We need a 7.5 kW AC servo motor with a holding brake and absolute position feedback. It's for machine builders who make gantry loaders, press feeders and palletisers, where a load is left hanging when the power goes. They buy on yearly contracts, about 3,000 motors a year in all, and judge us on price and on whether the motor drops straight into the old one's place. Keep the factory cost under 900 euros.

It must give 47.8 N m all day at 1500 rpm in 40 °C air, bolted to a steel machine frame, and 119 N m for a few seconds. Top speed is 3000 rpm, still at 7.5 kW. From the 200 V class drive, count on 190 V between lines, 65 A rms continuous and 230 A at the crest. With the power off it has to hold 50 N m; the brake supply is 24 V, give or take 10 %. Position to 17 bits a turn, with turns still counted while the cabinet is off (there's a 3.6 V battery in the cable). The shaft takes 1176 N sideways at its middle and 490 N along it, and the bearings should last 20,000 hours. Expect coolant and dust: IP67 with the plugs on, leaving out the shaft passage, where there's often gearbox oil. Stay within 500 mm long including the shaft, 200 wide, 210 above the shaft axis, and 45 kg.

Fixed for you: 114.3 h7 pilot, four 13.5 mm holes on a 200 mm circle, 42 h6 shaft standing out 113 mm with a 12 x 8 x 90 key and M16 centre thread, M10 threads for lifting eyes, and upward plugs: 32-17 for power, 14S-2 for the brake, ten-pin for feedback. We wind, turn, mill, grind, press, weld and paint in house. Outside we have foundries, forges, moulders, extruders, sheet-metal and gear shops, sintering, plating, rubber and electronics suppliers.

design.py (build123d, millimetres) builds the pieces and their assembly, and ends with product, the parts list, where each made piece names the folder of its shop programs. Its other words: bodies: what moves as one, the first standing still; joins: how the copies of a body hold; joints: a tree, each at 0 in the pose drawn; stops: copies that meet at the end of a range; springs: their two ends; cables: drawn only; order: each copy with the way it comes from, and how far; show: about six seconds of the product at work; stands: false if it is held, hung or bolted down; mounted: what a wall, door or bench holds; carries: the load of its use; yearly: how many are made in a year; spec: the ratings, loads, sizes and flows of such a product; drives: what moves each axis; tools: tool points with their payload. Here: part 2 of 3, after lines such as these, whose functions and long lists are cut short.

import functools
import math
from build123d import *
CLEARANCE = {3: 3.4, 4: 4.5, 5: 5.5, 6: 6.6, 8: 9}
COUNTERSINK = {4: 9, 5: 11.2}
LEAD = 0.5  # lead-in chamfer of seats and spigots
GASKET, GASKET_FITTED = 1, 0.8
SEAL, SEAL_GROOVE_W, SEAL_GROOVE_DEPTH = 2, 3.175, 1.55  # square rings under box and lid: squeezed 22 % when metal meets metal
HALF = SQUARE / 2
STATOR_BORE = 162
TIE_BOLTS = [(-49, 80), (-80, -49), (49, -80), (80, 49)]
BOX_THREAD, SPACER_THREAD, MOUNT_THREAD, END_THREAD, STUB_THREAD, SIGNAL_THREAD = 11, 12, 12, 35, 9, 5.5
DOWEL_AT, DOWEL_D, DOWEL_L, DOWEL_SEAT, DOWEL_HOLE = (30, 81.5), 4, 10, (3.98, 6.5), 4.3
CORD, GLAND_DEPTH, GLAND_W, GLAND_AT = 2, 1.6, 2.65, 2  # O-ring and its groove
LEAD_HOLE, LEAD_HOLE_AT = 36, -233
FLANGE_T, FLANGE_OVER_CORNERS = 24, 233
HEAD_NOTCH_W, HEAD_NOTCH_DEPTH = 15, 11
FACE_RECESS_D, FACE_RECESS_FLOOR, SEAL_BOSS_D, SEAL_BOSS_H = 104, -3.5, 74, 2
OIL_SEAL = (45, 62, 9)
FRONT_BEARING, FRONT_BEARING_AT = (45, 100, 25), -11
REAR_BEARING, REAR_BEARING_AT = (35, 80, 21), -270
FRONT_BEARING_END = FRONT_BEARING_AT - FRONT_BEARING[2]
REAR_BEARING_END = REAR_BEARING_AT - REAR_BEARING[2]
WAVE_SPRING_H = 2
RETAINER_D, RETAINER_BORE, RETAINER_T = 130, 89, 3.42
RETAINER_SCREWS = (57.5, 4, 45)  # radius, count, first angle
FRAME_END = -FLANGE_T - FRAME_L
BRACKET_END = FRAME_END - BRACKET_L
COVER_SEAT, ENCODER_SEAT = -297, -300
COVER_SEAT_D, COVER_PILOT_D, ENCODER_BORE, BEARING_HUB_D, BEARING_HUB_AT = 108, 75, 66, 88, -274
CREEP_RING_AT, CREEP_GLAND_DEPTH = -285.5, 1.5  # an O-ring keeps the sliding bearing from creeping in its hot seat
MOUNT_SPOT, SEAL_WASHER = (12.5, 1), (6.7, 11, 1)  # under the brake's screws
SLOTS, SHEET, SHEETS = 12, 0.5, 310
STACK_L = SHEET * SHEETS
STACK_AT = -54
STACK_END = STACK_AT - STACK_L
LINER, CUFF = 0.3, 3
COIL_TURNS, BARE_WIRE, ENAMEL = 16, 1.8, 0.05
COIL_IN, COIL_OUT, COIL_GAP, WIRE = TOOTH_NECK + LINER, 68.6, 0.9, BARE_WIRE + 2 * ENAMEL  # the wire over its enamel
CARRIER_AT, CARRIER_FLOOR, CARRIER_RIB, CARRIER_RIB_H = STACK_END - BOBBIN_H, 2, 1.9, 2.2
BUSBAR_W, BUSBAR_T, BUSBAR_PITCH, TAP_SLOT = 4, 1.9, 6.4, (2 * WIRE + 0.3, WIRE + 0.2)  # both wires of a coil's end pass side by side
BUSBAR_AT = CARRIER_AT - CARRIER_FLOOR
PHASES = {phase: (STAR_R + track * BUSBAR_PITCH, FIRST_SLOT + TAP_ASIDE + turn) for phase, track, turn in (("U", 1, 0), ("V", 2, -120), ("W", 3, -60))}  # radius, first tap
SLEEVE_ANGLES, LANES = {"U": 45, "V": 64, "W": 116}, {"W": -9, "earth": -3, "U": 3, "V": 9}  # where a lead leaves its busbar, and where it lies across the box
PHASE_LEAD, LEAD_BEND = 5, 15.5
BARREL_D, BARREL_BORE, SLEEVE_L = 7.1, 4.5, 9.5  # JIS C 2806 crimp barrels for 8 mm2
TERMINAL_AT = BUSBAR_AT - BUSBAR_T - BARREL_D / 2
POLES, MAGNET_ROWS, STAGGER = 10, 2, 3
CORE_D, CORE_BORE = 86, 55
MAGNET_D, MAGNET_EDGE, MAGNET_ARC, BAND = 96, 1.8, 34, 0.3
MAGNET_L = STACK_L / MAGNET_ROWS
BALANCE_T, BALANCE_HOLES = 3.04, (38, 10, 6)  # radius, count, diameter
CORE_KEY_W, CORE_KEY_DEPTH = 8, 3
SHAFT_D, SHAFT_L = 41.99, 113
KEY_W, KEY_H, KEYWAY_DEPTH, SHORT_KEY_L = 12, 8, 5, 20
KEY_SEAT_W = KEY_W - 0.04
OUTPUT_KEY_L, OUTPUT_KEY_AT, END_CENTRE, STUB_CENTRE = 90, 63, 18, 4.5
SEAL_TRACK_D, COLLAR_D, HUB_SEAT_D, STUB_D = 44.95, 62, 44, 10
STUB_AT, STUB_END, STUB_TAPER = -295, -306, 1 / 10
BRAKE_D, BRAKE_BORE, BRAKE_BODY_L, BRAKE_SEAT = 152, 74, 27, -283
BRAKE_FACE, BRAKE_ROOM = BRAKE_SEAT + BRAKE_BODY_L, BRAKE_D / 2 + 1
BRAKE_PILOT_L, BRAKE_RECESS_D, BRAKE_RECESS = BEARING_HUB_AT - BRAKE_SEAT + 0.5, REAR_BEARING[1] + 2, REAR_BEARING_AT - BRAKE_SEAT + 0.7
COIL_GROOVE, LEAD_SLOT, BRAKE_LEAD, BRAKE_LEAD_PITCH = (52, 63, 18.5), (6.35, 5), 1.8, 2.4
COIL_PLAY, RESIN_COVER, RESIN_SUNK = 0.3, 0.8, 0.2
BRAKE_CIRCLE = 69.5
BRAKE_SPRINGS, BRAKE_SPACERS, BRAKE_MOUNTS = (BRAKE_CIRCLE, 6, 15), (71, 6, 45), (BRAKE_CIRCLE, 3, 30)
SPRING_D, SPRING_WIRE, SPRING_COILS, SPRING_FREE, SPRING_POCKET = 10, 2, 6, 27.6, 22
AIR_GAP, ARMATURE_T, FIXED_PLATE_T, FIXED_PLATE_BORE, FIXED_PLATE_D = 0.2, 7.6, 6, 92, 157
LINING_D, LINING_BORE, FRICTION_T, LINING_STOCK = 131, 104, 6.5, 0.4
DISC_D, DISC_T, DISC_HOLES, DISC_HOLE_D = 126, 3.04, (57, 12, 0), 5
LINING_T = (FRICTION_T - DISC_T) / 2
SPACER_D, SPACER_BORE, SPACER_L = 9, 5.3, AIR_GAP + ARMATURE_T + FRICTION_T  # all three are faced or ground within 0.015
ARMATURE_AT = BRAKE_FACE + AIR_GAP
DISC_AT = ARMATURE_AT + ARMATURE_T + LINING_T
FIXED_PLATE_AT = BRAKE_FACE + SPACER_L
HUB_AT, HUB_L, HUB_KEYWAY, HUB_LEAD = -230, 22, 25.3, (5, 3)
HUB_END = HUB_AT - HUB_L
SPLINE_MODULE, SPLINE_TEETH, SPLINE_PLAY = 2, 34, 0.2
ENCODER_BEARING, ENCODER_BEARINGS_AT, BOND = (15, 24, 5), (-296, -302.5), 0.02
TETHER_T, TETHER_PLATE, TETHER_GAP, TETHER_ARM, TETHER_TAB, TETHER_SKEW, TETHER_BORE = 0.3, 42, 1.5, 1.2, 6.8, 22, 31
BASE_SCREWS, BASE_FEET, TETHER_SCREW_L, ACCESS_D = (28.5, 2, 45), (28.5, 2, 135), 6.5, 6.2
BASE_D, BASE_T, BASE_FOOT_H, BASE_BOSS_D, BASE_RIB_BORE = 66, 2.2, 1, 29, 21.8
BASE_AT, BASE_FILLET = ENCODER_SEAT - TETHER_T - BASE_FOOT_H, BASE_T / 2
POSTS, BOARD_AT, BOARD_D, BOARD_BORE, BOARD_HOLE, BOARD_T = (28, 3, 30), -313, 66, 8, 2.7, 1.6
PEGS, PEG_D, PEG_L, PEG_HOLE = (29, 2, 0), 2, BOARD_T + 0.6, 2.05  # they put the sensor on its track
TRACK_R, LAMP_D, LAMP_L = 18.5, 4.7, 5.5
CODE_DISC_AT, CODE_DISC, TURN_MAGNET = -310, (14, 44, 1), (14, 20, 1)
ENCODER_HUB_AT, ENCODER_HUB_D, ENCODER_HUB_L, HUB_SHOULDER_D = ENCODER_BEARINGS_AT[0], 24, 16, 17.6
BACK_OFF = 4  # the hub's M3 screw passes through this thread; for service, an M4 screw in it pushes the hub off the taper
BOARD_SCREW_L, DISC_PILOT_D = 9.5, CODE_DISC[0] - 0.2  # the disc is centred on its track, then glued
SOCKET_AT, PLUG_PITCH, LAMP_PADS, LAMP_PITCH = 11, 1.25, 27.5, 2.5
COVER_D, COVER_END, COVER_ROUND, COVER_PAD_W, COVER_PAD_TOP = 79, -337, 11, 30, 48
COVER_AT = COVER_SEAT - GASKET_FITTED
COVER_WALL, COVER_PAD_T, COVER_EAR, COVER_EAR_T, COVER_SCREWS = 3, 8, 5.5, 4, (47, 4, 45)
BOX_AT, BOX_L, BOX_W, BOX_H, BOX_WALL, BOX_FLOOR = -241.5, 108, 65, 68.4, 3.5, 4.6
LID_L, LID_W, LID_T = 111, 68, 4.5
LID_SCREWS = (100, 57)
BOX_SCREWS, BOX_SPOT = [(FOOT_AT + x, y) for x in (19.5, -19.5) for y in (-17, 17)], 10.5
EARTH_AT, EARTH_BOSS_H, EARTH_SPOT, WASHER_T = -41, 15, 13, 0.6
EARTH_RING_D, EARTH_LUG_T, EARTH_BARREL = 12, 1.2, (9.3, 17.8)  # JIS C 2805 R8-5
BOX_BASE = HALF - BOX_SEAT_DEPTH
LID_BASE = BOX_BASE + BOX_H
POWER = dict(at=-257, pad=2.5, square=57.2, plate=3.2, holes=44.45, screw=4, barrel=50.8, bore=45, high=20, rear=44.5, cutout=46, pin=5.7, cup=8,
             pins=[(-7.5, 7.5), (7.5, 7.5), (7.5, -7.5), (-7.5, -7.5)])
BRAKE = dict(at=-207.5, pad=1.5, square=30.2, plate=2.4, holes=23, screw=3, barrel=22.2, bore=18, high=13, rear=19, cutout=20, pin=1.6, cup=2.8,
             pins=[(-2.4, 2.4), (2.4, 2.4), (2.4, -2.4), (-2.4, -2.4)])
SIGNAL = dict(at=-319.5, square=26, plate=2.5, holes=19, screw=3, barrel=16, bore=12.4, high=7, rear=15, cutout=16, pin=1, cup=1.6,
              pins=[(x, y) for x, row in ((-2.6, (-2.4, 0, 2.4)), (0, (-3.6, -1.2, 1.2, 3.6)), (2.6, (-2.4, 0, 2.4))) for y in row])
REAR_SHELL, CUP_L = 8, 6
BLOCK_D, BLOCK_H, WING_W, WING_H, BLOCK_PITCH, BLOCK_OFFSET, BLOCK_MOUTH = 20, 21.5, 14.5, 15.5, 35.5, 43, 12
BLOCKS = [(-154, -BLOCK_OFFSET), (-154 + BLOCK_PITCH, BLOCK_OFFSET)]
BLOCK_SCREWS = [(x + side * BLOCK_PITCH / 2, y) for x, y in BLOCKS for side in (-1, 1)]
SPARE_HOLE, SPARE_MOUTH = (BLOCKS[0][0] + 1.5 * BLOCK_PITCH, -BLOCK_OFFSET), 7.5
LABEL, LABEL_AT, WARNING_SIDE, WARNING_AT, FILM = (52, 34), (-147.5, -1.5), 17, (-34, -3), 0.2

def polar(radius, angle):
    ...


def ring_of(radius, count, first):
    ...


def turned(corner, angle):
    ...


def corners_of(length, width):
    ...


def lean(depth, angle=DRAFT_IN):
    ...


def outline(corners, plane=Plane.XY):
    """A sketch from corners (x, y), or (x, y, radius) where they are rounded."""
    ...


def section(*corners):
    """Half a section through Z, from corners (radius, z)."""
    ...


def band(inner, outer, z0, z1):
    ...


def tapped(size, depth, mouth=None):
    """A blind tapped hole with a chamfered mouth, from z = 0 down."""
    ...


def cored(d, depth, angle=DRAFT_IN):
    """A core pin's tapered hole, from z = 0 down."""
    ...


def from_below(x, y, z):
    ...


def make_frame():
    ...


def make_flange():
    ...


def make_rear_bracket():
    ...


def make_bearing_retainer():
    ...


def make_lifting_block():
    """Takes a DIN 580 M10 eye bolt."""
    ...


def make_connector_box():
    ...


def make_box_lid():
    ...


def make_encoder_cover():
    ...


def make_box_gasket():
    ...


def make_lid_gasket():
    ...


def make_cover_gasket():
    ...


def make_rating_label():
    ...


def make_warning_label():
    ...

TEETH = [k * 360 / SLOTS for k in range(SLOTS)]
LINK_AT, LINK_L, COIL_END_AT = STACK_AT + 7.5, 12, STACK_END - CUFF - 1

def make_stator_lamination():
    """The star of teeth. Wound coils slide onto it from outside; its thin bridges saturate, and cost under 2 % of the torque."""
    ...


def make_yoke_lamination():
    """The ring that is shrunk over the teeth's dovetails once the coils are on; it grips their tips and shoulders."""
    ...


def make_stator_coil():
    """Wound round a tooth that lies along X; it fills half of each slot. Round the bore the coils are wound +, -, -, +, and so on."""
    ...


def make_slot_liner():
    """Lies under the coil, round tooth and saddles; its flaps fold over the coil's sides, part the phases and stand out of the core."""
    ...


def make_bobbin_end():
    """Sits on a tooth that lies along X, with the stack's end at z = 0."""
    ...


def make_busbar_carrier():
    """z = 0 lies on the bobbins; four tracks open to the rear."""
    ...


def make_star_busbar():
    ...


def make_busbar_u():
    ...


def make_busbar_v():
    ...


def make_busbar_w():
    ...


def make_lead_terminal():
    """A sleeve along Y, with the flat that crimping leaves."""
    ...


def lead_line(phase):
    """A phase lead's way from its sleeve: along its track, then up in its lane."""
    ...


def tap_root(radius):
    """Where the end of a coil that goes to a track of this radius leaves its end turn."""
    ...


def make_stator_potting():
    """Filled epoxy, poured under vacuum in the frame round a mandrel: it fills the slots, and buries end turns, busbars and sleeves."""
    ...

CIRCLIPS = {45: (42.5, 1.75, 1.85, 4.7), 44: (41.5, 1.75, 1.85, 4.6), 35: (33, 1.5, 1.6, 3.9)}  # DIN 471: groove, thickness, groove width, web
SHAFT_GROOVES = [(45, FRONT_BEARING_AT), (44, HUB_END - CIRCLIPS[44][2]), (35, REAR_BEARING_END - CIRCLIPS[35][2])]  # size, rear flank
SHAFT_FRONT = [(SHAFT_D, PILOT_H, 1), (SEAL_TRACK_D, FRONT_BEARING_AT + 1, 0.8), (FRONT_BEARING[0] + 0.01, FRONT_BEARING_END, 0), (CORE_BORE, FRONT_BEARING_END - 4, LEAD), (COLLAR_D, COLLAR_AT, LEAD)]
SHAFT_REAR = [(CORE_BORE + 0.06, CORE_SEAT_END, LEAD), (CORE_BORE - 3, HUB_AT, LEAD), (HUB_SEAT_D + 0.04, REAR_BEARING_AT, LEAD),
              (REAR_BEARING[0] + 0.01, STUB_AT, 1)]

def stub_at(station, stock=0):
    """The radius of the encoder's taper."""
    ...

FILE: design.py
def shaft_profile(front=SHAFT_FRONT, rear=SHAFT_REAR, stock=0):
    """Corners (radius, z) from the drive end to the encoder's stub."""
    corners, z = [], SHAFT_L
    for d, end, lead in front:
        corners += [(d / 2 - lead, z), (d / 2, z - lead), (d / 2, end)] if lead else [(d / 2, z), (d / 2, end)]
        z = end
    for d, end, lead in rear:
        corners += [(d / 2, z), (d / 2, end + lead), (d / 2 - lead, end)]
        z = end
    tip = stub_at(STUB_END + LEAD)
    return corners + [(stub_at(STUB_AT, stock), STUB_AT), (tip + stock, STUB_END + LEAD + stock), (tip - LEAD, STUB_END)]


# Keyways on the underside, P9 where a key is driven in: shaft diameter, middle, length, width, depth
KEYWAYS = [(SHAFT_D, OUTPUT_KEY_AT, OUTPUT_KEY_L, KEY_SEAT_W, KEYWAY_DEPTH),
           (CORE_BORE, (STACK_AT + HUB_AT - 2) / 2, STACK_AT - HUB_AT + 7, CORE_KEY_W, CORE_KEY_DEPTH),
           (HUB_SEAT_D, HUB_AT - HUB_L / 2, SHORT_KEY_L, KEY_SEAT_W, KEYWAY_DEPTH)]


def make_shaft():
    with BuildPart() as shaft:
        revolve(section((0, SHAFT_L), *shaft_profile(), (0, STUB_END)), Axis.Z)
        for size, flank in SHAFT_GROOVES:
            revolve(band(CIRCLIPS[size][0] / 2, size / 2 + 1, flank, flank + CIRCLIPS[size][2]), Axis.Z, mode=Mode.SUBTRACT)
        for d, middle, length, width, depth in KEYWAYS:
            with BuildSketch(Plane.XZ.offset(d / 2 - depth)):
                with Locations((0, middle)):
                    SlotOverall(length, width, rotation=90)
            extrude(amount=10, mode=Mode.SUBTRACT)
        with Locations((0, 0, SHAFT_L)):
            add(tapped(16, END_THREAD, mouth=END_CENTRE), mode=Mode.SUBTRACT)
        with Locations(from_below(0, 0, STUB_END)):
            add(tapped(3, STUB_THREAD, mouth=STUB_CENTRE), mode=Mode.SUBTRACT)
    return shaft.part


def make_rotor_lamination():
    with BuildPart() as lamination:
        with BuildSketch():
            Circle(CORE_D / 2)
            Circle(CORE_BORE / 2, mode=Mode.SUBTRACT)
            with Locations((0, -CORE_BORE / 2)):
                RectangleRounded(CORE_KEY_W - 0.1, 2 * CORE_KEY_DEPTH - 0.6, 0.5)
        extrude(amount=SHEET)
    return lamination.part


def make_balance_plate():
    with BuildPart() as plate:
        revolve(band(CORE_BORE / 2, MAGNET_D / 2, 0, BALANCE_T), Axis.Z)
        with PolarLocations(*BALANCE_HOLES[:2]):
            Hole(BALANCE_HOLES[2] / 2)
    return plate.part


def make_magnet():
    inner, edge = CORE_D / 2, CORE_D / 2 + MAGNET_EDGE
    with BuildPart() as magnet:
        with BuildSketch():
            with BuildLine():
                back = ThreePointArc(polar(inner, -MAGNET_ARC / 2), (inner, 0), polar(inner, MAGNET_ARC / 2))
                crown = ThreePointArc(polar(edge, -MAGNET_ARC / 2), (MAGNET_D / 2, 0), polar(edge, MAGNET_ARC / 2))
                Line(back @ 0, crown @ 0)
                Line(back @ 1, crown @ 1)
            make_face()
        extrude(amount=MAGNET_L, dir=(0, 0, 1))
    return magnet.part


def make_rotor_band():
    with BuildPart() as tape:
        revolve(band(MAGNET_D / 2, MAGNET_D / 2 + BAND, -BALANCE_T, STACK_L + BALANCE_T), Axis.Z)
    return tape.part


# ---------------------------------------------------------------- brake
def make_brake_body():
    """z = 0 lies on the bracket."""
    outer, bore, pilot = BRAKE_D / 2, BRAKE_BORE / 2, BEARING_HUB_D / 2
    with BuildPart() as body:
        revolve(section((pilot + LEAD, 0), (outer - LEAD, 0), (outer, LEAD), (outer, BRAKE_BODY_L), (bore, BRAKE_BODY_L), (bore, BRAKE_RECESS),
                        (BRAKE_RECESS_D / 2, BRAKE_RECESS), (BRAKE_RECESS_D / 2, BRAKE_PILOT_L), (pilot, BRAKE_PILOT_L), (pilot, LEAD)), Axis.Z)
        revolve(band(*COIL_GROOVE[:2], BRAKE_BODY_L - COIL_GROOVE[2], BRAKE_BODY_L), Axis.Z, mode=Mode.SUBTRACT)
        with Locations((0, 0, BRAKE_BODY_L)):
            with Locations((0, BRAKE_CIRCLE)):
                Box(LEAD_SLOT[0], 20, 2 * LEAD_SLOT[1], mode=Mode.SUBTRACT)
            with Locations(*ring_of(*BRAKE_SPRINGS)):
                Hole(SPRING_D / 2 + 0.25, SPRING_POCKET)
            with Locations(*ring_of(*BRAKE_SPACERS)):
                add(tapped(5, SPACER_THREAD), mode=Mode.SUBTRACT)
        with Locations(*[from_below(x, y, 0) for x, y in ring_of(*BRAKE_MOUNTS)]):
            add(tapped(6, MOUNT_THREAD), mode=Mode.SUBTRACT)
    return body.part


def brake_coil_section():
    """z = 0 is the floor of the groove."""
    inner, outer, depth = COIL_GROOVE
    return band(inner + LINER + COIL_PLAY, outer - LINER - COIL_PLAY, LINER, depth - RESIN_SUNK - RESIN_COVER)


@functools.cache
def brake_lead_ways():
    with BuildPart() as ways:
        with BuildSketch(Plane.XZ.offset(2 - COIL_GROOVE[1])):
            with Locations((0, COIL_GROOVE[2] - LEAD_SLOT[1] / 2)), GridLocations(BRAKE_LEAD_PITCH, 0, 2, 1):
                Circle(BRAKE_LEAD / 2)
        extrude(amount=-3)
    return ways.part


def make_brake_coil():
    with BuildPart() as coil:
        revolve(brake_coil_section(), Axis.Z)
    return coil.part


def make_brake_coil_liner():
    inner, outer, depth = COIL_GROOVE
    with BuildPart() as liner:
        revolve(band(inner, outer, 0, depth - RESIN_SUNK), Axis.Z)
        revolve(band(inner + LINER, outer - LINER, LINER, depth), Axis.Z, mode=Mode.SUBTRACT)
        add(brake_lead_ways(), mode=Mode.SUBTRACT)
    return liner.part


def make_brake_potting():
    inner, outer, depth = COIL_GROOVE
    with BuildPart() as resin:
        revolve(band(inner + LINER, outer - LINER, LINER, depth - RESIN_SUNK), Axis.Z)
        revolve(brake_coil_section(), Axis.Z, mode=Mode.SUBTRACT)
        add(brake_lead_ways(), mode=Mode.SUBTRACT)
    return resin.part


def make_brake_spring():
    with BuildPart() as spring:
        revolve(band(SPRING_D / 2 - SPRING_WIRE, SPRING_D / 2, 0, SPRING_POCKET + AIR_GAP), Axis.Z)
    return spring.part


def make_brake_spacer():
    with BuildPart() as spacer:
        r = SPACER_D / 2
        revolve(section((SPACER_BORE / 2, 0), (r - 0.3, 0), (r, 0.3), (r, SPACER_L - 0.3), (r - 0.3, SPACER_L), (SPACER_BORE / 2, SPACER_L)), Axis.Z)
    return spacer.part


def make_brake_armature():
    with BuildPart() as armature:
        with BuildSketch():
            Circle(BRAKE_D / 2)
            Circle(BRAKE_BORE / 2, mode=Mode.SUBTRACT)
            # Notches for the spacers, and one at the top for the coil's leads
            for count, first in (BRAKE_SPACERS[1:], (1, 90)):
                with PolarLocations(BRAKE_SPACERS[0] + 5, count, first):
                    SlotCenterToCenter(10, SPACER_D + 0.5, mode=Mode.SUBTRACT)
        extrude(amount=ARMATURE_T)
    return armature.part


def make_brake_plate():
    with BuildPart() as plate:
        revolve(band(FIXED_PLATE_BORE / 2, FIXED_PLATE_D / 2, 0, FIXED_PLATE_T), Axis.Z)
        with Locations(*[(x, y, FIXED_PLATE_T) for x, y in ring_of(*BRAKE_SPACERS)]):
            CounterSinkHole(CLEARANCE[5] / 2, COUNTERSINK[5] / 2, counter_sink_angle=90)
    return plate.part


def spline_outline(root, tip, play):
    """Involute teeth of 20 degrees, one of them on X; play thickens each flank."""
    pitch_r, step = SPLINE_MODULE * SPLINE_TEETH / 2, 360 / SPLINE_TEETH
    base_r = pitch_r * math.cos(math.radians(20))

    def half_angle(r):
        involute = [math.tan(a) - a for a in (math.radians(20), math.acos(min(base_r / r, 1)))]
        return step / 4 + math.degrees(involute[0] - involute[1] + play / r)

    radii = (root, (root + tip) / 2, tip)
    with BuildSketch() as sketch:
        with BuildLine():
            for k in range(SPLINE_TEETH):
                rising, falling = ([polar(r, k * step + side * half_angle(r)) for r in radii] for side in (-1, 1))
                ThreePointArc(*rising)
                Line(rising[-1], falling[-1])
                ThreePointArc(*falling[::-1])
                Line(falling[0], polar(root, (k + 1) * step - half_angle(root)))
        make_face()
    return sketch.sketch


SPLINE_TIP = SPLINE_MODULE * (SPLINE_TEETH + 2) / 2


def make_brake_hub():
    bore = HUB_SEAT_D / 2
    with BuildPart() as hub:
        extrude(spline_outline(SPLINE_TIP - 2.25 * SPLINE_MODULE, SPLINE_TIP, 0), HUB_L, dir=(0, 0, 1))
        # The lead-in runs down to the teeth's root
        revolve(section((bore + LEAD, 0), (SPLINE_TIP - HUB_LEAD[0], 0), (SPLINE_TIP + HUB_LEAD[0], 2 * HUB_LEAD[1]), (SPLINE_TIP + HUB_LEAD[0], HUB_L), (bore + LEAD, HUB_L),
                        (bore, HUB_L - LEAD), (bore, LEAD)), Axis.Z, mode=Mode.INTERSECT)
        Box(HUB_KEYWAY, KEY_W, HUB_L, align=(Align.MIN, Align.CENTER, Align.MIN), mode=Mode.SUBTRACT)
    return hub.part


def make_brake_disc():
    with BuildPart() as disc:
        with BuildSketch():
            Circle(DISC_D / 2)
            add(spline_outline(SPLINE_TIP - 1.8 * SPLINE_MODULE, SPLINE_TIP + 0.4, SPLINE_PLAY), mode=Mode.SUBTRACT)
            with PolarLocations(*DISC_HOLES):
                Circle(DISC_HOLE_D / 2, mode=Mode.SUBTRACT)
        extrude(amount=DISC_T)
    return disc.part


def lining_moulding(stock):
    """Pressed hot round the disc's rim and through its holes; z = 0 is the disc's face."""
    inner, outer, thick = LINING_BORE / 2, LINING_D / 2, LINING_T + stock
    side = [(inner, DISC_T / 2), (inner + lean(thick), DISC_T / 2 + thick), (outer - lean(DISC_T / 2 + thick), DISC_T / 2 + thick)]
    with BuildPart() as lining:
        revolve(section(*[(r, DISC_T / 2 + z) for r, z in side], (outer, DISC_T / 2), *[(r, DISC_T / 2 - z) for r, z in side[::-1]]), Axis.Z)
        add(make_brake_disc(), mode=Mode.SUBTRACT)
    return lining.part


def make_brake_lining():
    return lining_moulding(0)


# ---------------------------------------------------------------- encoder
def make_encoder_tether():
    """Keeps the encoder from turning. Two arms go to the bracket and two to the base, so that it gives along and across the shaft."""
    plate, (x, y), tab = TETHER_PLATE / 2, polar(BASE_SCREWS[0], -TETHER_SKEW), TETHER_TAB / 2
    inner, outer, root = plate + TETHER_GAP, plate + TETHER_GAP + TETHER_ARM, plate - 4
    arm = outline([(plate, root), (inner, root), (inner, y - tab, 1), (x + tab, y - tab, tab - 0.1), (x + tab, y + tab, tab - 0.1), (outer, y + tab, 1), (outer, plate, 1), (plate, plate)])
    with BuildPart() as tether:
        with BuildSketch():
            Rectangle(TETHER_PLATE, TETHER_PLATE, rotation=BASE_SCREWS[2] + TETHER_SKEW)
            with PolarLocations(0, 4, BASE_SCREWS[2] + TETHER_SKEW):
                add(arm)
            Circle(TETHER_BORE / 2, mode=Mode.SUBTRACT)
            for ring, hole in ((BASE_SCREWS, CLEARANCE[3]), (BASE_FEET, 2.4)):
                with PolarLocations(*ring):
                    Circle(hole / 2, mode=Mode.SUBTRACT)
        extrude(amount=TETHER_T)
    return tether.part


# The base's boss, in its own z: front end, both faces of the rib between the bearings, rear end
BOSS_LEVELS = [station - BASE_AT - depth for station in ENCODER_BEARINGS_AT for depth in (0, ENCODER_BEARING[2])]


@functools.cache
def base_moulding():
    """z = 0 is the plate's front face. Two feet stand on the tether; three posts and two pegs carry the board, and a collar the lamp."""
    (front, rib_front, rib_rear, rear), post = BOSS_LEVELS, BASE_AT - BOARD_AT
    rim, boss, seat, rib = BASE_D / 2, BASE_BOSS_D / 2, ENCODER_BEARING[1] / 2 - 0.3, BASE_RIB_BORE / 2
    top = (Align.CENTER, Align.CENTER, Align.MAX)
    with BuildPart() as base:
        revolve(section((seat, front), (boss - 0.1, front), (boss, 0, BASE_FILLET), (rim, 0), (rim - 0.05, -BASE_T), (boss, -BASE_T, BASE_FILLET), (boss - 0.1, rear),
                        (seat, rear), (seat - 0.1, rib_rear - 0.2), (rib, rib_rear - 0.2), (rib, rib_front + 0.2), (seat - 0.1, rib_front + 0.2)), Axis.Z)
        with BuildSketch():
            with PolarLocations(BASE_SCREWS[0] + 3, *BASE_SCREWS[1:]):
                SlotCenterToCenter(6, ACCESS_D + 0.6)
        extrude(amount=-BASE_T, mode=Mode.SUBTRACT)
        with Locations(*[(x, y, -BASE_T) for x, y in ring_of(*POSTS)]):
            Cone(2.6, 2.8, post - BASE_T, align=top)
        with Locations(*[from_below(x, y, -post) for x, y in ring_of(*POSTS)]):
            add(cored(1.9, BOARD_SCREW_L - 0.5, 0.6), mode=Mode.SUBTRACT)
        with Locations(*[(x, y, -BASE_T) for x, y in ring_of(*PEGS)]):
            Cone(1.7, 1.9, post - BASE_T, align=top)
        with Locations(*[from_below(x, y, -post) for x, y in ring_of(*PEGS)]):
            add(peg())
        with Locations(*[(x, y, BASE_FOOT_H) for x, y in ring_of(*BASE_FEET)]):
            Cylinder(2.7, BASE_FOOT_H, align=top)
            with Locations((0, 0, -BASE_FOOT_H)):
                Cone(2.55, 2.7, TETHER_SCREW_L + 1, align=top)
            add(cored(1.9, TETHER_SCREW_L + 0.5, 0.6), mode=Mode.SUBTRACT)
        with Locations((0, TRACK_R, -BASE_T)):
            Cylinder(LAMP_D / 2 + 2, 3, align=top)
            Cylinder(LAMP_D / 2 + 0.1, 3, align=top, mode=Mode.SUBTRACT)
            Box(3, 6, 3, align=(Align.CENTER, Align.MIN, Align.MAX), mode=Mode.SUBTRACT)
    return base.part


def peg():
    with BuildPart() as pin:
        revolve(section((0, 0), (PEG_D / 2, 0), (PEG_D / 2, BOARD_T), (PEG_D / 2 - 0.3, PEG_L), (0, PEG_L)), Axis.Z)
    return pin.part


def make_encoder_base():
    (front, rib_front, rib_rear, rear), seat = BOSS_LEVELS, (ENCODER_BEARING[1] + BOND) / 2
    with BuildPart() as base:
        add(base_moulding())
        revolve(section((0, rib_front), (seat, rib_front), (seat, front - 0.3), (seat + 0.3, front), (0, front)), Axis.Z, mode=Mode.SUBTRACT)
        revolve(section((0, rear), (seat + 0.3, rear), (seat, rear + 0.3), (seat, rib_rear), (0, rib_rear)), Axis.Z, mode=Mode.SUBTRACT)
    return base.part


def encoder_hub_profiles():
    """Corners (radius, z) of the bearing side, the disc side and the taper, each from its end face."""
    journal, shoulder, pilot = (ENCODER_BEARING[0] - BOND) / 2, ENCODER_BEARINGS_AT[1] - ENCODER_BEARING[2] - ENCODER_HUB_AT, DISC_PILOT_D / 2
    flange, seat, floor = shoulder - 0.7, CODE_DISC_AT - ENCODER_HUB_AT, STUB_END - 1
    return ([(journal - 0.3, 0), (journal, -0.3), (journal, shoulder), (HUB_SHOULDER_D / 2, shoulder), (HUB_SHOULDER_D / 2, flange), (ENCODER_HUB_D / 2, flange)],
            [(pilot - 0.3, -ENCODER_HUB_L), (pilot, 0.3 - ENCODER_HUB_L), (pilot, seat), (ENCODER_HUB_D / 2, seat)],
            [(STUB_D / 2 + 0.3, 0), (stub_at(ENCODER_HUB_AT - 0.3), -0.3), (stub_at(floor), floor - ENCODER_HUB_AT)])


def make_encoder_hub():
    """z = 0 is the mouth of the taper; the code disc sits on the flange's rear face."""
    front, rear, taper = encoder_hub_profiles()
    with BuildPart() as hub:
        revolve(section(*front, *rear[::-1], (BACK_OFF / 2, -ENCODER_HUB_L), (BACK_OFF / 2, taper[-1][1]), *taper[::-1]), Axis.Z)
    return hub.part


def make_turn_magnet():
    with BuildPart() as magnet:
        revolve(band(TURN_MAGNET[0] / 2, TURN_MAGNET[1] / 2, -TURN_MAGNET[2], 0), Axis.Z)
    return magnet.part


def make_code_disc():
    with BuildPart() as disc:
        revolve(band(CODE_DISC[0] / 2, CODE_DISC[1] / 2, -CODE_DISC[2], 0), Axis.Z)
    return disc.part


# The board lies face to the rear, so the holes that pass the tether's screws are mirrored
BOARD_HOLES = [(POSTS, BOARD_HOLE), (PEGS, PEG_HOLE), ((*BASE_SCREWS[:2], 180 - BASE_SCREWS[2]), ACCESS_D)]


def make_encoder_board():
    with BuildPart() as board:
        revolve(band(BOARD_BORE / 2, BOARD_D / 2, 0, BOARD_T), Axis.Z)
        for ring, hole in BOARD_HOLES:
            with Locations(*ring_of(*ring)):
                Hole(hole / 2)
    return board.part


def make_encoder_lamp():
    with BuildPart() as lamp:
        Cylinder(LAMP_D / 2, LAMP_L, align=(Align.CENTER, Align.CENTER, Align.MIN))
        fillet(lamp.edges().sort_by(Axis.Z)[-1], 1.8)
    return lamp.part


def make_encoder_sensor():
    with BuildPart() as sensor:
        Box(5, 5, 1.2, align=(Align.CENTER, Align.CENTER, Align.MAX))
    return sensor.part


def make_board_socket():
    with BuildPart() as socket:
        Box(12, 4.2, 4.3, align=(Align.CENTER, Align.CENTER, Align.MIN))
        with Locations((0, 1.1, 2.2)):
            Box(9.6, 4, 3, mode=Mode.SUBTRACT)
    return socket.part


def make_board_plug():
    with BuildPart() as plug:
        with Locations((0, 2.1, 2.2)):
            Box(9.64, 6, 3)
        with Locations((0, 3.6, 2.4)):
            Box(11, 3, 3.8)
    return plug.part


# ---------------------------------------------------------------- standard parts
def bearing_ring(size, outer, edge=1.5, sunk=1):
    bore, outside, width = size[0] / 2, size[1] / 2, size[2]
    split = bore + 0.32 * (outside - bore)
    with BuildPart() as ring:
        if outer:
            land = outside - 0.26 * (outside - bore)
            revolve(section((split + 0.3, -sunk), (land, -sunk), (land, 0), (outside, 0, edge), (outside, -width, edge), (land, -width), (land, sunk - width), (split + 0.3, sunk - width)),
                    Axis.Z)
        else:
            revolve(section((bore, 0, edge), (split, 0), (split, -width), (bore, -width, edge)), Axis.Z)
    return ring.part


def make_sealing_washer():
    with BuildPart() as washer:
        revolve(band(SEAL_WASHER[0] / 2, SEAL_WASHER[1] / 2, 0, SEAL_WASHER[2]), Axis.Z)
    return washer.part


def make_oil_seal():
    """z = 0 is its closed back; the lip and the open side face the oil, which is outside the motor."""
    bore, outside, width = OIL_SEAL[0] / 2, OIL_SEAL[1] / 2 + 0.1, OIL_SEAL[2]
    with BuildPart() as seal:
        revolve(section((bore + 0.6, 0), (outside, 0), (outside, -width), (outside - 1.8, -width), (outside - 1.8, -2), (bore + 3, -2), (bore + 3, 1.5 - width),
                        (bore + 0.8, 1.5 - width), (bore - 0.2, 3 - width), (bore + 1.2, -2)), Axis.Z)
    return seal.part


def make_wave_spring():
    """Five waves, at its working height."""
    waves, strip, width, radius = 5, 0.7, 5, REAR_BEARING[1] / 2 - 2.7
    with BuildPart() as spring:
        for angle in range(6, 360, 6):
            height = WAVE_SPRING_H / 2 + (WAVE_SPRING_H - strip) / 2 * math.cos(math.radians(waves * angle))
            with BuildSketch(Plane.XZ.rotated((0, 0, angle))):
                with Locations((radius, height)):
                    Rectangle(width, strip)
        loft(ruled=True)
    return spring.part


def circlip(size):
    groove, thick, _, web = CIRCLIPS[size]
    with BuildPart() as clip:
        with BuildSketch():
            with Locations((0, -web / 5)):
                Circle(groove / 2 + 0.8 * web)
            with Locations((-4, groove / 2 + 2.8), (4, groove / 2 + 2.8)):
                Circle(3)
                Circle(1.25, mode=Mode.SUBTRACT)
            Circle(groove / 2, mode=Mode.SUBTRACT)
            Rectangle(2.4, size, align=(Align.CENTER, Align.MIN), mode=Mode.SUBTRACT)
        extrude(amount=thick)
    return clip.part


def o_ring(bore):
    with BuildPart() as ring:
        Torus((bore - CORD) / 2, CORD / 2)
    return ring.part


def key(length):
    with BuildPart() as part:
        with BuildSketch(Plane.XZ):
            SlotOverall(length, KEY_W, rotation=90)
        extrude(amount=KEY_H)
        chamfer(part.edges().filter_by(Plane.XZ), 0.4)
    return part.part


def make_dowel():
    with BuildPart() as dowel:
        Cylinder(DOWEL_D / 2, DOWEL_L, align=(Align.CENTER, Align.CENTER, Align.MIN))
        chamfer(dowel.edges().filter_by(GeomType.CIRCLE), 0.4)
    return dowel.part


HEADS = {3: (5.5, 2.5), 4: (7, 3), 5: (8.5, 4), 6: (10, 5), 8: (13, 6)}  # ISO 4762: head, key


def shank(size, length):
    tip = min(0.12 * size, 0.6)
    return [(size / 2, tip - length), (size / 2 - tip, -length), (0, -length)]


def hex_socket(across, top):
    with BuildSketch(Plane.XY.offset(top)) as socket:
        RegularPolygon(across / 2, 6, major_radius=False)
    return socket.sketch


@functools.cache
def cap_screw(size, length):
    head, across = HEADS[size]
    with BuildPart() as screw:
        revolve(section((0, size), (head / 2 - 0.09 * size, size), (head / 2, 0.9 * size), (head / 2, 0), (size / 2, 0), *shank(size, length)), Axis.Z)
        extrude(hex_socket(across, size), -0.55 * size, mode=Mode.SUBTRACT)
    return screw.part


@functools.cache
def countersunk_screw(size, length):
    with BuildPart() as screw:
        revolve(section((0, 0), (1.12 * size, 0), (size / 2, -0.62 * size), *shank(size, length)), Axis.Z)
        extrude(hex_socket(size / 2 + 0.5, 0), -0.44 * size, mode=Mode.SUBTRACT)
    return screw.part


def make_plug_screw():
    with BuildPart() as screw:
        revolve(section((0, 0), (3, 0), *shank(6, 8)), Axis.Z)
        extrude(hex_socket(3, 0), -3.1, mode=Mode.SUBTRACT)
    return screw.part


@functools.cache
def tapping_screw(length):
    with BuildPart() as screw:
        revolve(section((0, 1.8), (2.1, 1.8, 0.9), (2.1, 0), (1.1, 0), (1.1, 1.8 - length), (0.2, -length), (0, -length)), Axis.Z)
        with Locations((0, 0, 1.8)), PolarLocations(0, 2, angular_range=180):
            Box(2, 0.5, 1.8, mode=Mode.SUBTRACT)
    return screw.part

def receptacle(size):
    """Shell and insert; z = 0 is the flange's underside. The coupling thread is plain."""
    r, plate, top = size["barrel"] / 2, size["plate"], size["plate"] + size["high"]
    with BuildPart() as shell:
        with BuildSketch():
            RectangleRounded(size["square"], size["square"], size["square"] / 14)
            with Locations(*corners_of(size["holes"], size["holes"])):
                Circle(size["screw"] / 2 + 0.15, mode=Mode.SUBTRACT)
        extrude(amount=plate)
        revolve(section((0, -REAR_SHELL), (size["rear"] / 2, -REAR_SHELL), (size["rear"] / 2, 0), (r - 0.7, 0), (r - 0.7, plate + 1.5), (r, plate + 2.2), (r, top - 2.6),
                        (r - 0.9, top - 1.7), (r - 0.9, top), (size["bore"] / 2, top), (size["bore"] / 2, plate + 1), (0, plate + 1)), Axis.Z)
        with Locations((-size["bore"] / 2, 0, plate)):
            Box(r / 7, r / 8, size["high"] - 1, align=(Align.CENTER, Align.CENTER, Align.MIN))
        with Locations(*size["pins"]):
            Hole(size["pin"] / 2)
    return shell.part


def contact(size):
    """A pin, caught in the insert between its barb and its solder cup."""
    pin, cup, insert, top, end = size["pin"] / 2, size["cup"] / 2, size["plate"] + 1, size["plate"] + size["high"] - 1.5, -REAR_SHELL - CUP_L
    with BuildPart() as part:
        revolve(section((0, top), (pin, top, 0.9 * pin), (pin, insert + 0.6), (1.3 * pin, insert), (pin, insert), (pin, -REAR_SHELL), (cup, -REAR_SHELL), (cup, end),
                        (0.72 * cup, end), (0.72 * cup, -REAR_SHELL - 1), (0, -REAR_SHELL - 1)), Axis.Z)
    return part.part


def receptacle_gasket(size):
    with BuildPart() as gasket:
        with BuildSketch():
            RectangleRounded(size["square"], size["square"], size["square"] / 14)
            Circle(size["cutout"] / 2, mode=Mode.SUBTRACT)
            with Locations(*corners_of(size["holes"], size["holes"])):
                Circle(size["screw"] / 2 + 0.15, mode=Mode.SUBTRACT)
        extrude(amount=GASKET)
    return gasket.part


def make_lead_bushing():
    r = LEAD_HOLE / 2
    with BuildPart() as bushing:
        revolve(section((r - 1.5, 1.5, 1), (r + 2.5, 1.5), (r + 2.5, 0), (r + 0.1, 0), (r + 0.1, -9), (r - 0.5, -10), (r - 1.5, -10)), Axis.Z)
    return bushing.part


@functools.cache
def toothed_washer():
    with BuildPart() as washer:
        with BuildSketch():
            Circle(5)
            Circle(5.3 / 2, mode=Mode.SUBTRACT)
            with PolarLocations(5, 10):
                Rectangle(2, 1, mode=Mode.SUBTRACT)
        extrude(amount=WASHER_T)
    return washer.part


def make_earth_lug():
    with BuildPart() as lug:
        with BuildSketch():
            Circle(EARTH_RING_D / 2)
            Rectangle(EARTH_BARREL[1], BARREL_D - 1.5, align=(Align.MIN, Align.CENTER))
            Circle(5.3 / 2, mode=Mode.SUBTRACT)
        extrude(amount=EARTH_LUG_T)
        with BuildSketch(Plane.YZ.offset(EARTH_BARREL[0])):
            with Locations((0, BARREL_D / 2 + 0.1)):
                Circle(BARREL_D / 2)
                Circle(BARREL_BORE / 2, mode=Mode.SUBTRACT)
        extrude(amount=EARTH_BARREL[1] - EARTH_BARREL[0])
    return lug.part


# ---------------------------------------------------------------- places
def on_axis(station, at=(0, 0), angle=0, rearward=False):
    """A piece's Z along the shaft, or against it."""
    return Pos(0, 0, HALF) * Location(Plane.YZ) * Pos(*at, station) * Rot(0, 0, angle) * Rot(180 * rearward, 0, 0)


def on_top(x, y, height):
    return Pos(x, y, HALF + height)


def point(station, at):
    return [station, at[0], HALF + at[1]]


POWER_BASE, BRAKE_BASE = (LID_BASE + LID_T + socket["pad"] + GASKET_FITTED for socket in (POWER, BRAKE))
SIGNAL_BASE = COVER_PAD_TOP + GASKET_FITTED
SQUEEZE = (GASKET - GASKET_FITTED) / 2
GLAND = GLAND_AT + GLAND_W / 2
SEAL_SQUEEZE = (SEAL - SEAL_GROOVE_DEPTH) / 2


def on_socket(size, base, spots, rise=0):
    return [on_top(size["at"] + x, y, base + rise) for x, y in spots]


def socket_screws(size, base):
    return on_socket(size, base, corners_of(size["holes"], size["holes"]), size["plate"])


if __name__ == "__main__":
    stator_sheet, rotor_sheet, bobbin, liner, coil, magnet = (make_stator_lamination(), make_rotor_lamination(), make_bobbin_end(), make_slot_liner(),
                                                              make_stator_coil(), make_magnet())
    yoke_sheet, balance, spring, spacer, block = make_yoke_lamination(), make_balance_plate(), make_brake_spring(), make_brake_spacer(), make_lifting_block()
    terminal, dowel, sealing_washer = make_lead_terminal(), make_dowel(), make_sealing_washer()
    small_outer, small_inner = (bearing_ring(ENCODER_BEARING, outer, edge=0.3, sunk=0.3) for outer in (True, False))
    power_pin, brake_pin, signal_pin = contact(POWER), contact(BRAKE), contact(SIGNAL)
    on_board, on_earth_boss = on_axis(BOARD_AT, angle=180, rearward=True), on_top(BOX_AT + EARTH_AT, 0, BOX_BASE + EARTH_BOSS_H)
    assembly = Compound(children=[
        on_axis(-FLANGE_T) * make_frame(),  # Frame-1
        on_axis(0) * make_flange(),  # Flange-1
        on_axis(FRAME_END) * make_rear_bracket(),  # Rear bracket-1
        *[on_axis(-HEAD_NOTCH_DEPTH, at) * cap_screw(8, 30) for at in TIE_BOLTS],  # Flange bolt
        *[on_axis(BRACKET_END, at, rearward=True) * cap_screw(8, 45) for at in TIE_BOLTS],  # Bracket bolt
        *[on_axis(face - DOWEL_L / 2, DOWEL_AT) * dowel for face in (-FLANGE_T, FRAME_END)],  # Dowel
        on_axis(-FLANGE_T - GLAND) * o_ring(STATOR_BORE),  # Flange O-ring-1
        on_axis(FRAME_END + GLAND) * o_ring(STATOR_BORE),  # Bracket O-ring-1
        *[on_axis(STACK_END + k * SHEET) * stator_sheet for k in range(SHEETS)],  # Stator lamination
        *[on_axis(STACK_END + k * SHEET) * yoke_sheet for k in range(SHEETS)],  # Yoke lamination
        *[on_axis(STACK_AT - STACK_L / 2, angle=a) * liner for a in TEETH],  # Slot liner
        *[on_axis(end, angle=a, rearward=end < STACK_AT) * bobbin for end in (STACK_AT, STACK_END) for a in TEETH],  # Bobbin end
        *[on_axis(STACK_AT - STACK_L / 2, angle=a) * coil for a in TEETH],  # Stator coil
        on_axis(CARRIER_AT) * make_busbar_carrier(),  # Busbar carrier-1
        on_axis(BUSBAR_AT - BUSBAR_T) * make_star_busbar(),  # Star busbar-1
        on_axis(BUSBAR_AT - BUSBAR_T) * make_busbar_u(),  # Busbar U-1
        on_axis(BUSBAR_AT - BUSBAR_T) * make_busbar_v(),  # Busbar V-1
        on_axis(BUSBAR_AT - BUSBAR_T) * make_busbar_w(),  # Busbar W-1
        *[on_axis(TERMINAL_AT, polar(PHASES[phase][0], a), a) * terminal for phase, a in SLEEVE_ANGLES.items()],  # Lead terminal
        on_axis(0) * make_stator_potting(),  # Stator potting-1
        on_axis(0) * make_shaft(),  # Shaft-1
        on_axis(OUTPUT_KEY_AT, (0, KEYWAY_DEPTH - SHAFT_D / 2)) * key(OUTPUT_KEY_L),  # Output key-1
        *[on_axis(STACK_END + k * SHEET) * rotor_sheet for k in range(SHEETS)],  # Rotor lamination
        *[on_axis(face) * balance for face in (STACK_AT, STACK_END - BALANCE_T)],  # Balance plate
        *[on_axis(STACK_END + row * MAGNET_L, angle=k * 360 / POLES + row * STAGGER) * magnet for row in range(MAGNET_ROWS) for k in range(POLES)],  # Magnet
        on_axis(STACK_END) * make_rotor_band(),  # Rotor band-1
        on_axis(FRONT_BEARING_AT) * bearing_ring(FRONT_BEARING, outer=True),  # Front bearing outer ring-1
        on_axis(FRONT_BEARING_AT) * bearing_ring(FRONT_BEARING, outer=False),  # Front bearing inner ring-1
        on_axis(FRONT_BEARING_END, rearward=True) * make_bearing_retainer(),  # Bearing retainer-1
        *[on_axis(FRONT_BEARING_END - RETAINER_T, at, rearward=True) * countersunk_screw(4, 12) for at in ring_of(*RETAINER_SCREWS)],  # Retainer screw
        on_axis(FRONT_BEARING_AT) * circlip(45),  # Front circlip-1
        on_axis(SEAL_BOSS_H - OIL_SEAL[2], rearward=True) * make_oil_seal(),  # Oil seal-1
        on_axis(REAR_BEARING_AT) * bearing_ring(REAR_BEARING, outer=True),  # Rear bearing outer ring-1
        on_axis(REAR_BEARING_AT) * bearing_ring(REAR_BEARING, outer=False),  # Rear bearing inner ring-1
        on_axis(REAR_BEARING_END - WAVE_SPRING_H) * make_wave_spring(),  # Wave spring-1
        on_axis(CREEP_RING_AT) * o_ring(REAR_BEARING[1] + 2 * CREEP_GLAND_DEPTH),  # Bearing O-ring-1
        on_axis(REAR_BEARING_END, rearward=True) * circlip(35),  # Rear circlip-1
        on_axis(HUB_END, angle=-90) * make_brake_hub(),  # Brake hub-1
        on_axis(HUB_AT - HUB_L / 2, (0, KEYWAY_DEPTH - HUB_SEAT_D / 2)) * key(SHORT_KEY_L),  # Hub key-1
        on_axis(HUB_END, rearward=True) * circlip(44),  # Hub circlip-1
        on_axis(BRAKE_SEAT) * make_brake_body(),  # Brake body-1
        on_axis(BRAKE_FACE - COIL_GROOVE[2]) * make_brake_coil(),  # Brake coil-1
        on_axis(BRAKE_FACE - COIL_GROOVE[2]) * make_brake_coil_liner(),  # Brake coil liner-1
        on_axis(BRAKE_FACE - COIL_GROOVE[2]) * make_brake_potting(),  # Brake potting-1
        *[on_axis(BRAKE_FACE - SPRING_POCKET, at) * spring for at in ring_of(*BRAKE_SPRINGS)],  # Brake spring
        *[on_axis(BRAKE_FACE, at) * spacer for at in ring_of(*BRAKE_SPACERS)],  # Brake spacer
        on_axis(ARMATURE_AT) * make_brake_armature(),  # Brake armature-1
        on_axis(DISC_AT, angle=-90) * make_brake_disc(),  # Brake disc-1
        on_axis(DISC_AT, angle=-90) * make_brake_lining(),  # Brake lining-1
        on_axis(FIXED_PLATE_AT) * make_brake_plate(),  # Brake plate-1
        *[on_axis(FIXED_PLATE_AT + FIXED_PLATE_T, at) * countersunk_screw(5, 30) for at in ring_of(*BRAKE_SPACERS)],  # Brake plate screw
        *[on_axis(BRACKET_END + MOUNT_SPOT[1], at, rearward=True) * sealing_washer for at in ring_of(*BRAKE_MOUNTS)],  # Sealing washer
        *[on_axis(BRACKET_END + MOUNT_SPOT[1] - SEAL_WASHER[2], at, rearward=True) * cap_screw(6, 20) for at in ring_of(*BRAKE_MOUNTS)],  # Brake mounting screw
        on_axis(ENCODER_SEAT - TETHER_T) * make_encoder_tether(),  # Encoder tether-1
        on_axis(BASE_AT) * make_encoder_base(),  # Encoder base-1
        *[on_axis(ENCODER_SEAT, at) * tapping_screw(TETHER_SCREW_L) for at in ring_of(*BASE_FEET)],  # Tether screw
        *[on_axis(ENCODER_SEAT - TETHER_T, at, rearward=True) * cap_screw(3, 6) for at in ring_of(*BASE_SCREWS)],  # Encoder base screw
        *[on_axis(station) * small_outer for station in ENCODER_BEARINGS_AT],  # Encoder bearing outer ring
        *[on_axis(station) * small_inner for station in ENCODER_BEARINGS_AT],  # Encoder bearing inner ring
        on_axis(BASE_AT - BASE_T, (0, TRACK_R), rearward=True) * make_encoder_lamp(),  # Encoder lamp-1
        on_axis(ENCODER_HUB_AT) * make_encoder_hub(),  # Encoder hub-1
        on_axis(CODE_DISC_AT) * make_code_disc(),  # Code disc-1
        on_axis(CODE_DISC_AT - CODE_DISC[2]) * make_turn_magnet(),  # Turn magnet-1
        on_axis(ENCODER_HUB_AT - ENCODER_HUB_L, rearward=True) * cap_screw(3, 12),  # Encoder hub screw-1
        on_board * make_encoder_board(),  # Encoder board-1
        on_board * Pos(0, TRACK_R, 0) * make_encoder_sensor(),  # Encoder sensor-1
        on_board * Pos(0, SOCKET_AT, BOARD_T) * make_board_socket(),  # Board socket-1
        on_board * Pos(0, SOCKET_AT, BOARD_T) * make_board_plug(),  # Board plug-1
        *[on_board * Pos(*at, BOARD_T) * tapping_screw(BOARD_SCREW_L) for at in ring_of(*POSTS)],  # Board screw
        on_axis(COVER_AT - SQUEEZE) * make_cover_gasket(),  # Cover gasket-1
        on_axis(COVER_AT) * make_encoder_cover(),  # Encoder cover-1
        *[on_axis(COVER_AT - COVER_EAR_T, at, rearward=True) * cap_screw(4, 12) for at in ring_of(*COVER_SCREWS)],  # Cover screw
        on_top(SIGNAL["at"], 0, COVER_PAD_TOP - SQUEEZE) * receptacle_gasket(SIGNAL),  # Encoder receptacle gasket-1
        on_top(SIGNAL["at"], 0, SIGNAL_BASE) * receptacle(SIGNAL),  # Encoder receptacle-1
        *[place * signal_pin for place in on_socket(SIGNAL, SIGNAL_BASE, SIGNAL["pins"])],  # Encoder contact
        *[place * cap_screw(3, 8) for place in socket_screws(SIGNAL, SIGNAL_BASE)],  # Encoder receptacle screw
        on_top(BOX_AT, 0, BOX_BASE - SEAL_SQUEEZE) * make_box_gasket(),  # Box gasket-1
        on_top(BOX_AT, 0, BOX_BASE) * make_connector_box(),  # Connector box-1
        *[on_top(BOX_AT + x, y, BOX_BASE + BOX_FLOOR - WASHER_T) * toothed_washer() for x, y in BOX_SCREWS],  # Box washer
        *[on_top(BOX_AT + x, y, BOX_BASE + BOX_FLOOR) * cap_screw(5, 12) for x, y in BOX_SCREWS],  # Box screw
        on_top(LEAD_HOLE_AT, 0, BOX_BASE + BOX_FLOOR) * make_lead_bushing(),  # Lead bushing-1
        on_earth_boss * Pos(0, 0, WASHER_T) * make_earth_lug(),  # Earth lug-1
        *[on_earth_boss * Pos(0, 0, rise) * toothed_washer() for rise in (0, WASHER_T + EARTH_LUG_T)],  # Earth washer
        on_earth_boss * Pos(0, 0, EARTH_LUG_T + 2 * WASHER_T) * cap_screw(5, 10),  # Earth screw-1
        on_top(BOX_AT, 0, LID_BASE - SEAL_SQUEEZE) * make_lid_gasket(),  # Lid gasket-1
        on_top(BOX_AT, 0, LID_BASE) * make_box_lid(),  # Box lid-1
        *[on_top(BOX_AT + x, y, LID_BASE + LID_T) * cap_screw(4, 12) for x, y in corners_of(*LID_SCREWS)],  # Lid screw
        on_top(POWER["at"], 0, POWER_BASE - GASKET + SQUEEZE) * receptacle_gasket(POWER),  # Power receptacle gasket-1
        on_top(POWER["at"], 0, POWER_BASE) * receptacle(POWER),  # Power receptacle-1
        *[place * power_pin for place in on_socket(POWER, POWER_BASE, POWER["pins"])],  # Power contact
        *[place * cap_screw(4, 10) for place in socket_screws(POWER, POWER_BASE)],  # Power receptacle screw
        on_top(BRAKE["at"], 0, BRAKE_BASE - GASKET + SQUEEZE) * receptacle_gasket(BRAKE),  # Brake receptacle gasket-1
        on_top(BRAKE["at"], 0, BRAKE_BASE) * receptacle(BRAKE),  # Brake receptacle-1
        *[place * brake_pin for place in on_socket(BRAKE, BRAKE_BASE, BRAKE["pins"])],  # Brake contact
        *[place * cap_screw(3, 8) for place in socket_screws(BRAKE, BRAKE_BASE)],  # Brake receptacle screw
        *[on_top(x, y, HALF) * block for x, y in BLOCKS],  # Lifting block
        *[on_top(x, y, HALF + WING_H) * cap_screw(6, 25) for x, y in BLOCK_SCREWS],  # Lifting block screw
        on_top(*SPARE_HOLE, HALF) * make_plug_screw(),  # Plug screw-1
        on_top(LABEL_AT[0], -HALF, LABEL_AT[1]) * Rot(90, 0, 0) * make_rating_label(),  # Rating label-1
        on_top(WARNING_AT[0], -HALF, WARNING_AT[1]) * Rot(90, 0, 0) * make_warning_label(),  # Warning label-1
    ])


# ---------------------------------------------------------------- product
def copies(name, count):
    return [f"{name}-{k + 1}" for k in range(count)]


def made(name, material, finish, **more):
    return {name: {"folder": name.lower().replace(" ", "_"), "material": material, "finish": finish, **more}}


def bought(name, what, finish, material=None, grams=None, **more):
    return {name: {"bought": what, "finish": finish, **({"material": material, "grams": grams} if material else {}), **more}}


def put(names, way=None, travel=None, **more):
    names = [names] if isinstance(names, str) else names
    return {"put": names, **({"from": way, "travel": travel} if way else {}), **more}


def group(name, *steps):
    return {"group": name, "steps": list(steps)}


def stacked(sheets):
    return [put(sheets[0]), *[put(sheet, FRONT, 2) for sheet in sheets[1:]]]


def cable(d, colour, *through):
    return {"d": d, "finish": colour, "through": [["stator", at, way] for at, way in through]}


def into_cup(size, base, k, straight=1):
    """A lead's way into the solder cup of a receptacle's contact."""
    x, y = size["pins"][k]
    return [([size["at"] + x, y, HALF + base - REAR_SHELL - depth], UP) for depth in (CUP_L + straight, 1)]


def service_loop(lane, pin):
    """A power lead's S through the box: the lid lifts 55 mm before it is taut."""
    x = POWER["pins"][pin][0]
    turn, low = TERMINAL_AT + LEAD_BEND, HALF + LOOP_FOOT + LEAD_BEND
    high = low + 2 * LEAD_BEND
    return [([turn, lane, low], FRONT), ([turn + LEAD_BEND, lane, low + LEAD_BEND], UP), ([turn, lane, high], REAR),
            ([POWER["at"] + x + LEAD_BEND + 2, lane, high], REAR), *into_cup(POWER, POWER_BASE, pin, 0)]


def phase_lead(phase, colour, pin):
    """From its sleeve along its track, then up through the bushing."""
    track, bend, _ = lead_line(phase).order_edges()
    in_resin = [(point(TERMINAL_AT, tuple(edge @ end)), [0, *tuple(edge % end)[:2]]) for edge, end in ((track, 0), (track, 1), (bend, 1))]
    return cable(PHASE_LEAD, colour, *in_resin, (point(TERMINAL_AT, (LANES[phase], LOOP_FOOT)), UP), *service_loop(LANES[phase], pin))


def brake_lead(side, pin):
    """Out of the coil's groove, past the armature, through the bushing, and in a loop along the box's wall."""
    x, y = BRAKE["pins"][pin]
    wall, cup = 17 * side, BRAKE["at"] + x
    return cable(BRAKE_LEAD, "yellow rubber",
                 *[(point(BRAKE_FACE - LEAD_SLOT[1] / 2, (side * BRAKE_LEAD_PITCH / 2, COIL_GROOVE[1] + out)), UP) for out in (-LINER - COIL_PLAY, 4)],
                 (point(BRAKE_FACE + 5, (2.5 * side, BRAKE_D / 2 + 1)), [1, 0.3 * side, 0.6]), ([LEAD_HOLE_AT - 8, 7.5 * side, RISE - 5], UP),
                 ([LEAD_HOLE_AT - 8, 8 * side, RISE + 1], [0, 0.2 * side, 1]), ([LEAD_HOLE_AT - 20, wall, RISE + 11], REAR), ([LEAD_HOLE_AT - 29, wall, RISE + 20], UP),
                 ([LEAD_HOLE_AT - 20, wall, RISE + 29], FRONT), ([cup - 10, wall, RISE + 29], FRONT), ([cup, wall, RISE + 40], UP),
                 ([cup, (wall + y) / 2, RISE + 48.5], [0, -side, 0]), *into_cup(BRAKE, BRAKE_BASE, pin))


def encoder_core(k, colour, pin):
    """From the board's plug in a loop behind the board: the cover comes off 80 mm before it is taut."""
    plug, y = BOARD_AT - BOARD_T - 2.4, PLUG_PITCH * (k - 3)
    loop = [(0, SOCKET_AT + 5.1, UP), (0, SOCKET_AT + 7, UP), (3, SOCKET_AT + 10, REAR), (6, SOCKET_AT + 7, DOWN), (6, -12, DOWN), (9, -15, REAR), (12, -12, UP), (12, SOCKET_AT + 7, UP)]
    return cable(0.9, f"{colour} rubber", *[(point(plug - back, (y, z)), way) for back, z, way in loop], *into_cup(SIGNAL, SIGNAL_BASE, pin))


def coil_end(radius, angle, side):
    """One of a coil's two wires, from its rear end turn, through the carrier, to its busbar."""
    root, tap = (turned((r, side * WIRE / 2), angle) for r in (tap_root(radius), radius))
    return cable(WIRE, "copper", (point(COIL_END_AT - 1, root), [-1, *polar((radius - tap_root(radius)) / 3, angle)]), (point(CARRIER_AT, tap), REAR),
                 (point(BUSBAR_AT - BUSBAR_T, tap), REAR))


def coil_link(radius, angle, side):
    """One of the two wires that join the front end turns either side of a slot."""
    return cable(WIRE, "copper", *[(point(LINK_AT, turned((radius + side * WIRE / 2, end * LINK_L / 2), angle)), [0, *polar(1, angle + 90)]) for end in (-1, 1)])


def wire_pairs(wire, *rings):
    return [wire(radius, first + k * 360 / count, side) for radius, count, first in rings for k in range(count) for side in (-1, 1)]


FRONT, REAR, UP, DOWN, NEAR = [1, 0, 0], [-1, 0, 0], [0, 0, 1], [0, 0, -1], [0, -1, 0]
BLACK, DARK = "#34363b paint", "#4a4c52 paint"
STATOR_SHEETS, YOKE_SHEETS, ROTOR_SHEETS = (copies(f"{core} lamination", SHEETS) for core in ("Stator", "Yoke", "Rotor"))
LINERS, BOBBINS, COILS, MAGNETS = copies("Slot liner", SLOTS), copies("Bobbin end", 2 * SLOTS), copies("Stator coil", SLOTS), copies("Magnet", POLES * MAGNET_ROWS)
BUSBARS = ["Star busbar-1", "Busbar U-1", "Busbar V-1", "Busbar W-1"]
SPRINGS, SPACERS, TERMINALS = copies("Brake spring", BRAKE_SPRINGS[1]), copies("Brake spacer", BRAKE_SPACERS[1]), copies("Lead terminal", 3)
SMALL_OUTERS, SMALL_INNERS = (copies(f"Encoder bearing {ring} ring", 2) for ring in ("outer", "inner"))
FRONT_RINGS, REAR_RINGS = ([f"{end} bearing {ring} ring-1" for ring in ("outer", "inner")] for end in ("Front", "Rear"))
POWER_UNIT = "waterproof receptacle JL04V-2E32-17PE-B, 4 pins, 500 V 80 A"
BRAKE_UNIT = "receptacle MS3102A14S-2P, 4 pins, 200 V 13 A"
SIGNAL_UNIT = "receptacle JN2AS10ML3, 10 pins, 3 A"
FRONT_UNIT, REAR_UNIT, SMALL_UNIT = (f"ball bearing {size}, synthetic polyurea grease" for size in ("6309-2Z/C3, 45 x 100 x 25", "6307-2Z/C3, 35 x 80 x 21", "6802-2Z, 15 x 24 x 5"))
EPOXY = "filled epoxy potting resin, class H, 1 W/m K"
RISE, LOOP_FOOT = HALF + BOX_BASE + BOX_FLOOR, HALF - 2

product = {
    "name": "AC servo motor with brake and absolute encoder, 7.5 kW",
    "yearly": 3000,
    "pieces": {
        **made("Frame", "aluminium 6063-T6", BLACK),
        **made("Flange", "aluminium A356", BLACK),
        **made("Rear bracket", "aluminium A356", BLACK),
        **made("Connector box", "aluminium A380", BLACK),
        **made("Box lid", "aluminium A380", BLACK),
        **made("Encoder cover", "aluminium A380", BLACK),
        **made("Lifting block", "aluminium A356", BLACK, inside="aluminium"),
        **made("Shaft", "steel C45", "polished steel"),
        **made("Stator lamination", "electrical steel M400-50A", "steel"),
        **made("Yoke lamination", "electrical steel M400-50A", "steel"),
        **made("Rotor lamination", "electrical steel M400-50A", "steel"),
        **made("Balance plate", "stainless steel 304", "stainless steel"),
        **made("Bobbin end", "PBT-GF30 V0", "#e8e2cf plastic"),
        **made("Busbar carrier", "PBT-GF30 V0", "#e8e2cf plastic"),
        **made("Star busbar", "copper", "copper"),
        **made("Busbar U", "copper", "copper"),
        **made("Busbar V", "copper", "copper"),
        **made("Busbar W", "copper", "copper"),
        **made("Bearing retainer", "mild steel S235", "zinc steel"),
        **made("Brake body", "mild steel S235", "zinc steel"),
        **made("Brake armature", "mild steel S235", "blackened steel"),
        **made("Brake plate", "steel C45", "blackened steel"),
        **made("Brake disc", "steel C45", "blackened steel"),
        **made("Brake lining", "bakelite", "#6b5238 plastic"),
        **made("Brake hub", "steel C45", "blackened steel"),
        **made("Brake spacer", "free-cutting steel 11SMnPb30", "zinc steel"),
        **made("Brake spring", "spring steel", "blackened steel"),
        **made("Encoder base", "PPS-GF40", "black plastic"),
        **made("Encoder hub", "stainless steel 303", "stainless steel"),
        **made("Encoder tether", "stainless spring steel 301", "stainless steel", flexible=True),
        **made("Encoder board", "FR4", "green plastic"),
        **made("Box gasket", "rubber NBR", "black rubber"),
        **made("Lid gasket", "rubber NBR", "black rubber"),
        **made("Cover gasket", "rubber NBR", "black rubber"),
        **made("Rating label", "PET", "white plastic"),
        **made("Warning label", "PET", "#efe6a8 plastic"),
        **bought("Stator coil", f"enamelled copper wire {BARE_WIRE} mm class H, two in hand, {COIL_TURNS} turns", "copper", "copper", 288),
        **bought("Slot liner", "aramid paper slot liner 0.3 x 161", "#f1ead2 plastic", "card", 5, flexible=True),
        **bought("Stator potting", EPOXY, "#3a2f2a plastic", "resin", 830),
        **bought("Lead terminal", "crimp terminal, parallel sleeve P8, 8 mm2, tinned", "tin", "copper", 2),
        **bought("Magnet", "NdFeB arc magnet N42SH, 5 x 26 x 77.5, nickel plated", "nickel", "steel", 62),
        **bought("Rotor band", "glass banding tape 0.3, resin bonded", "#c9b36a plastic", "fabric", 27),
        **bought("Front bearing outer ring", FRONT_UNIT, "steel", "steel", 610),
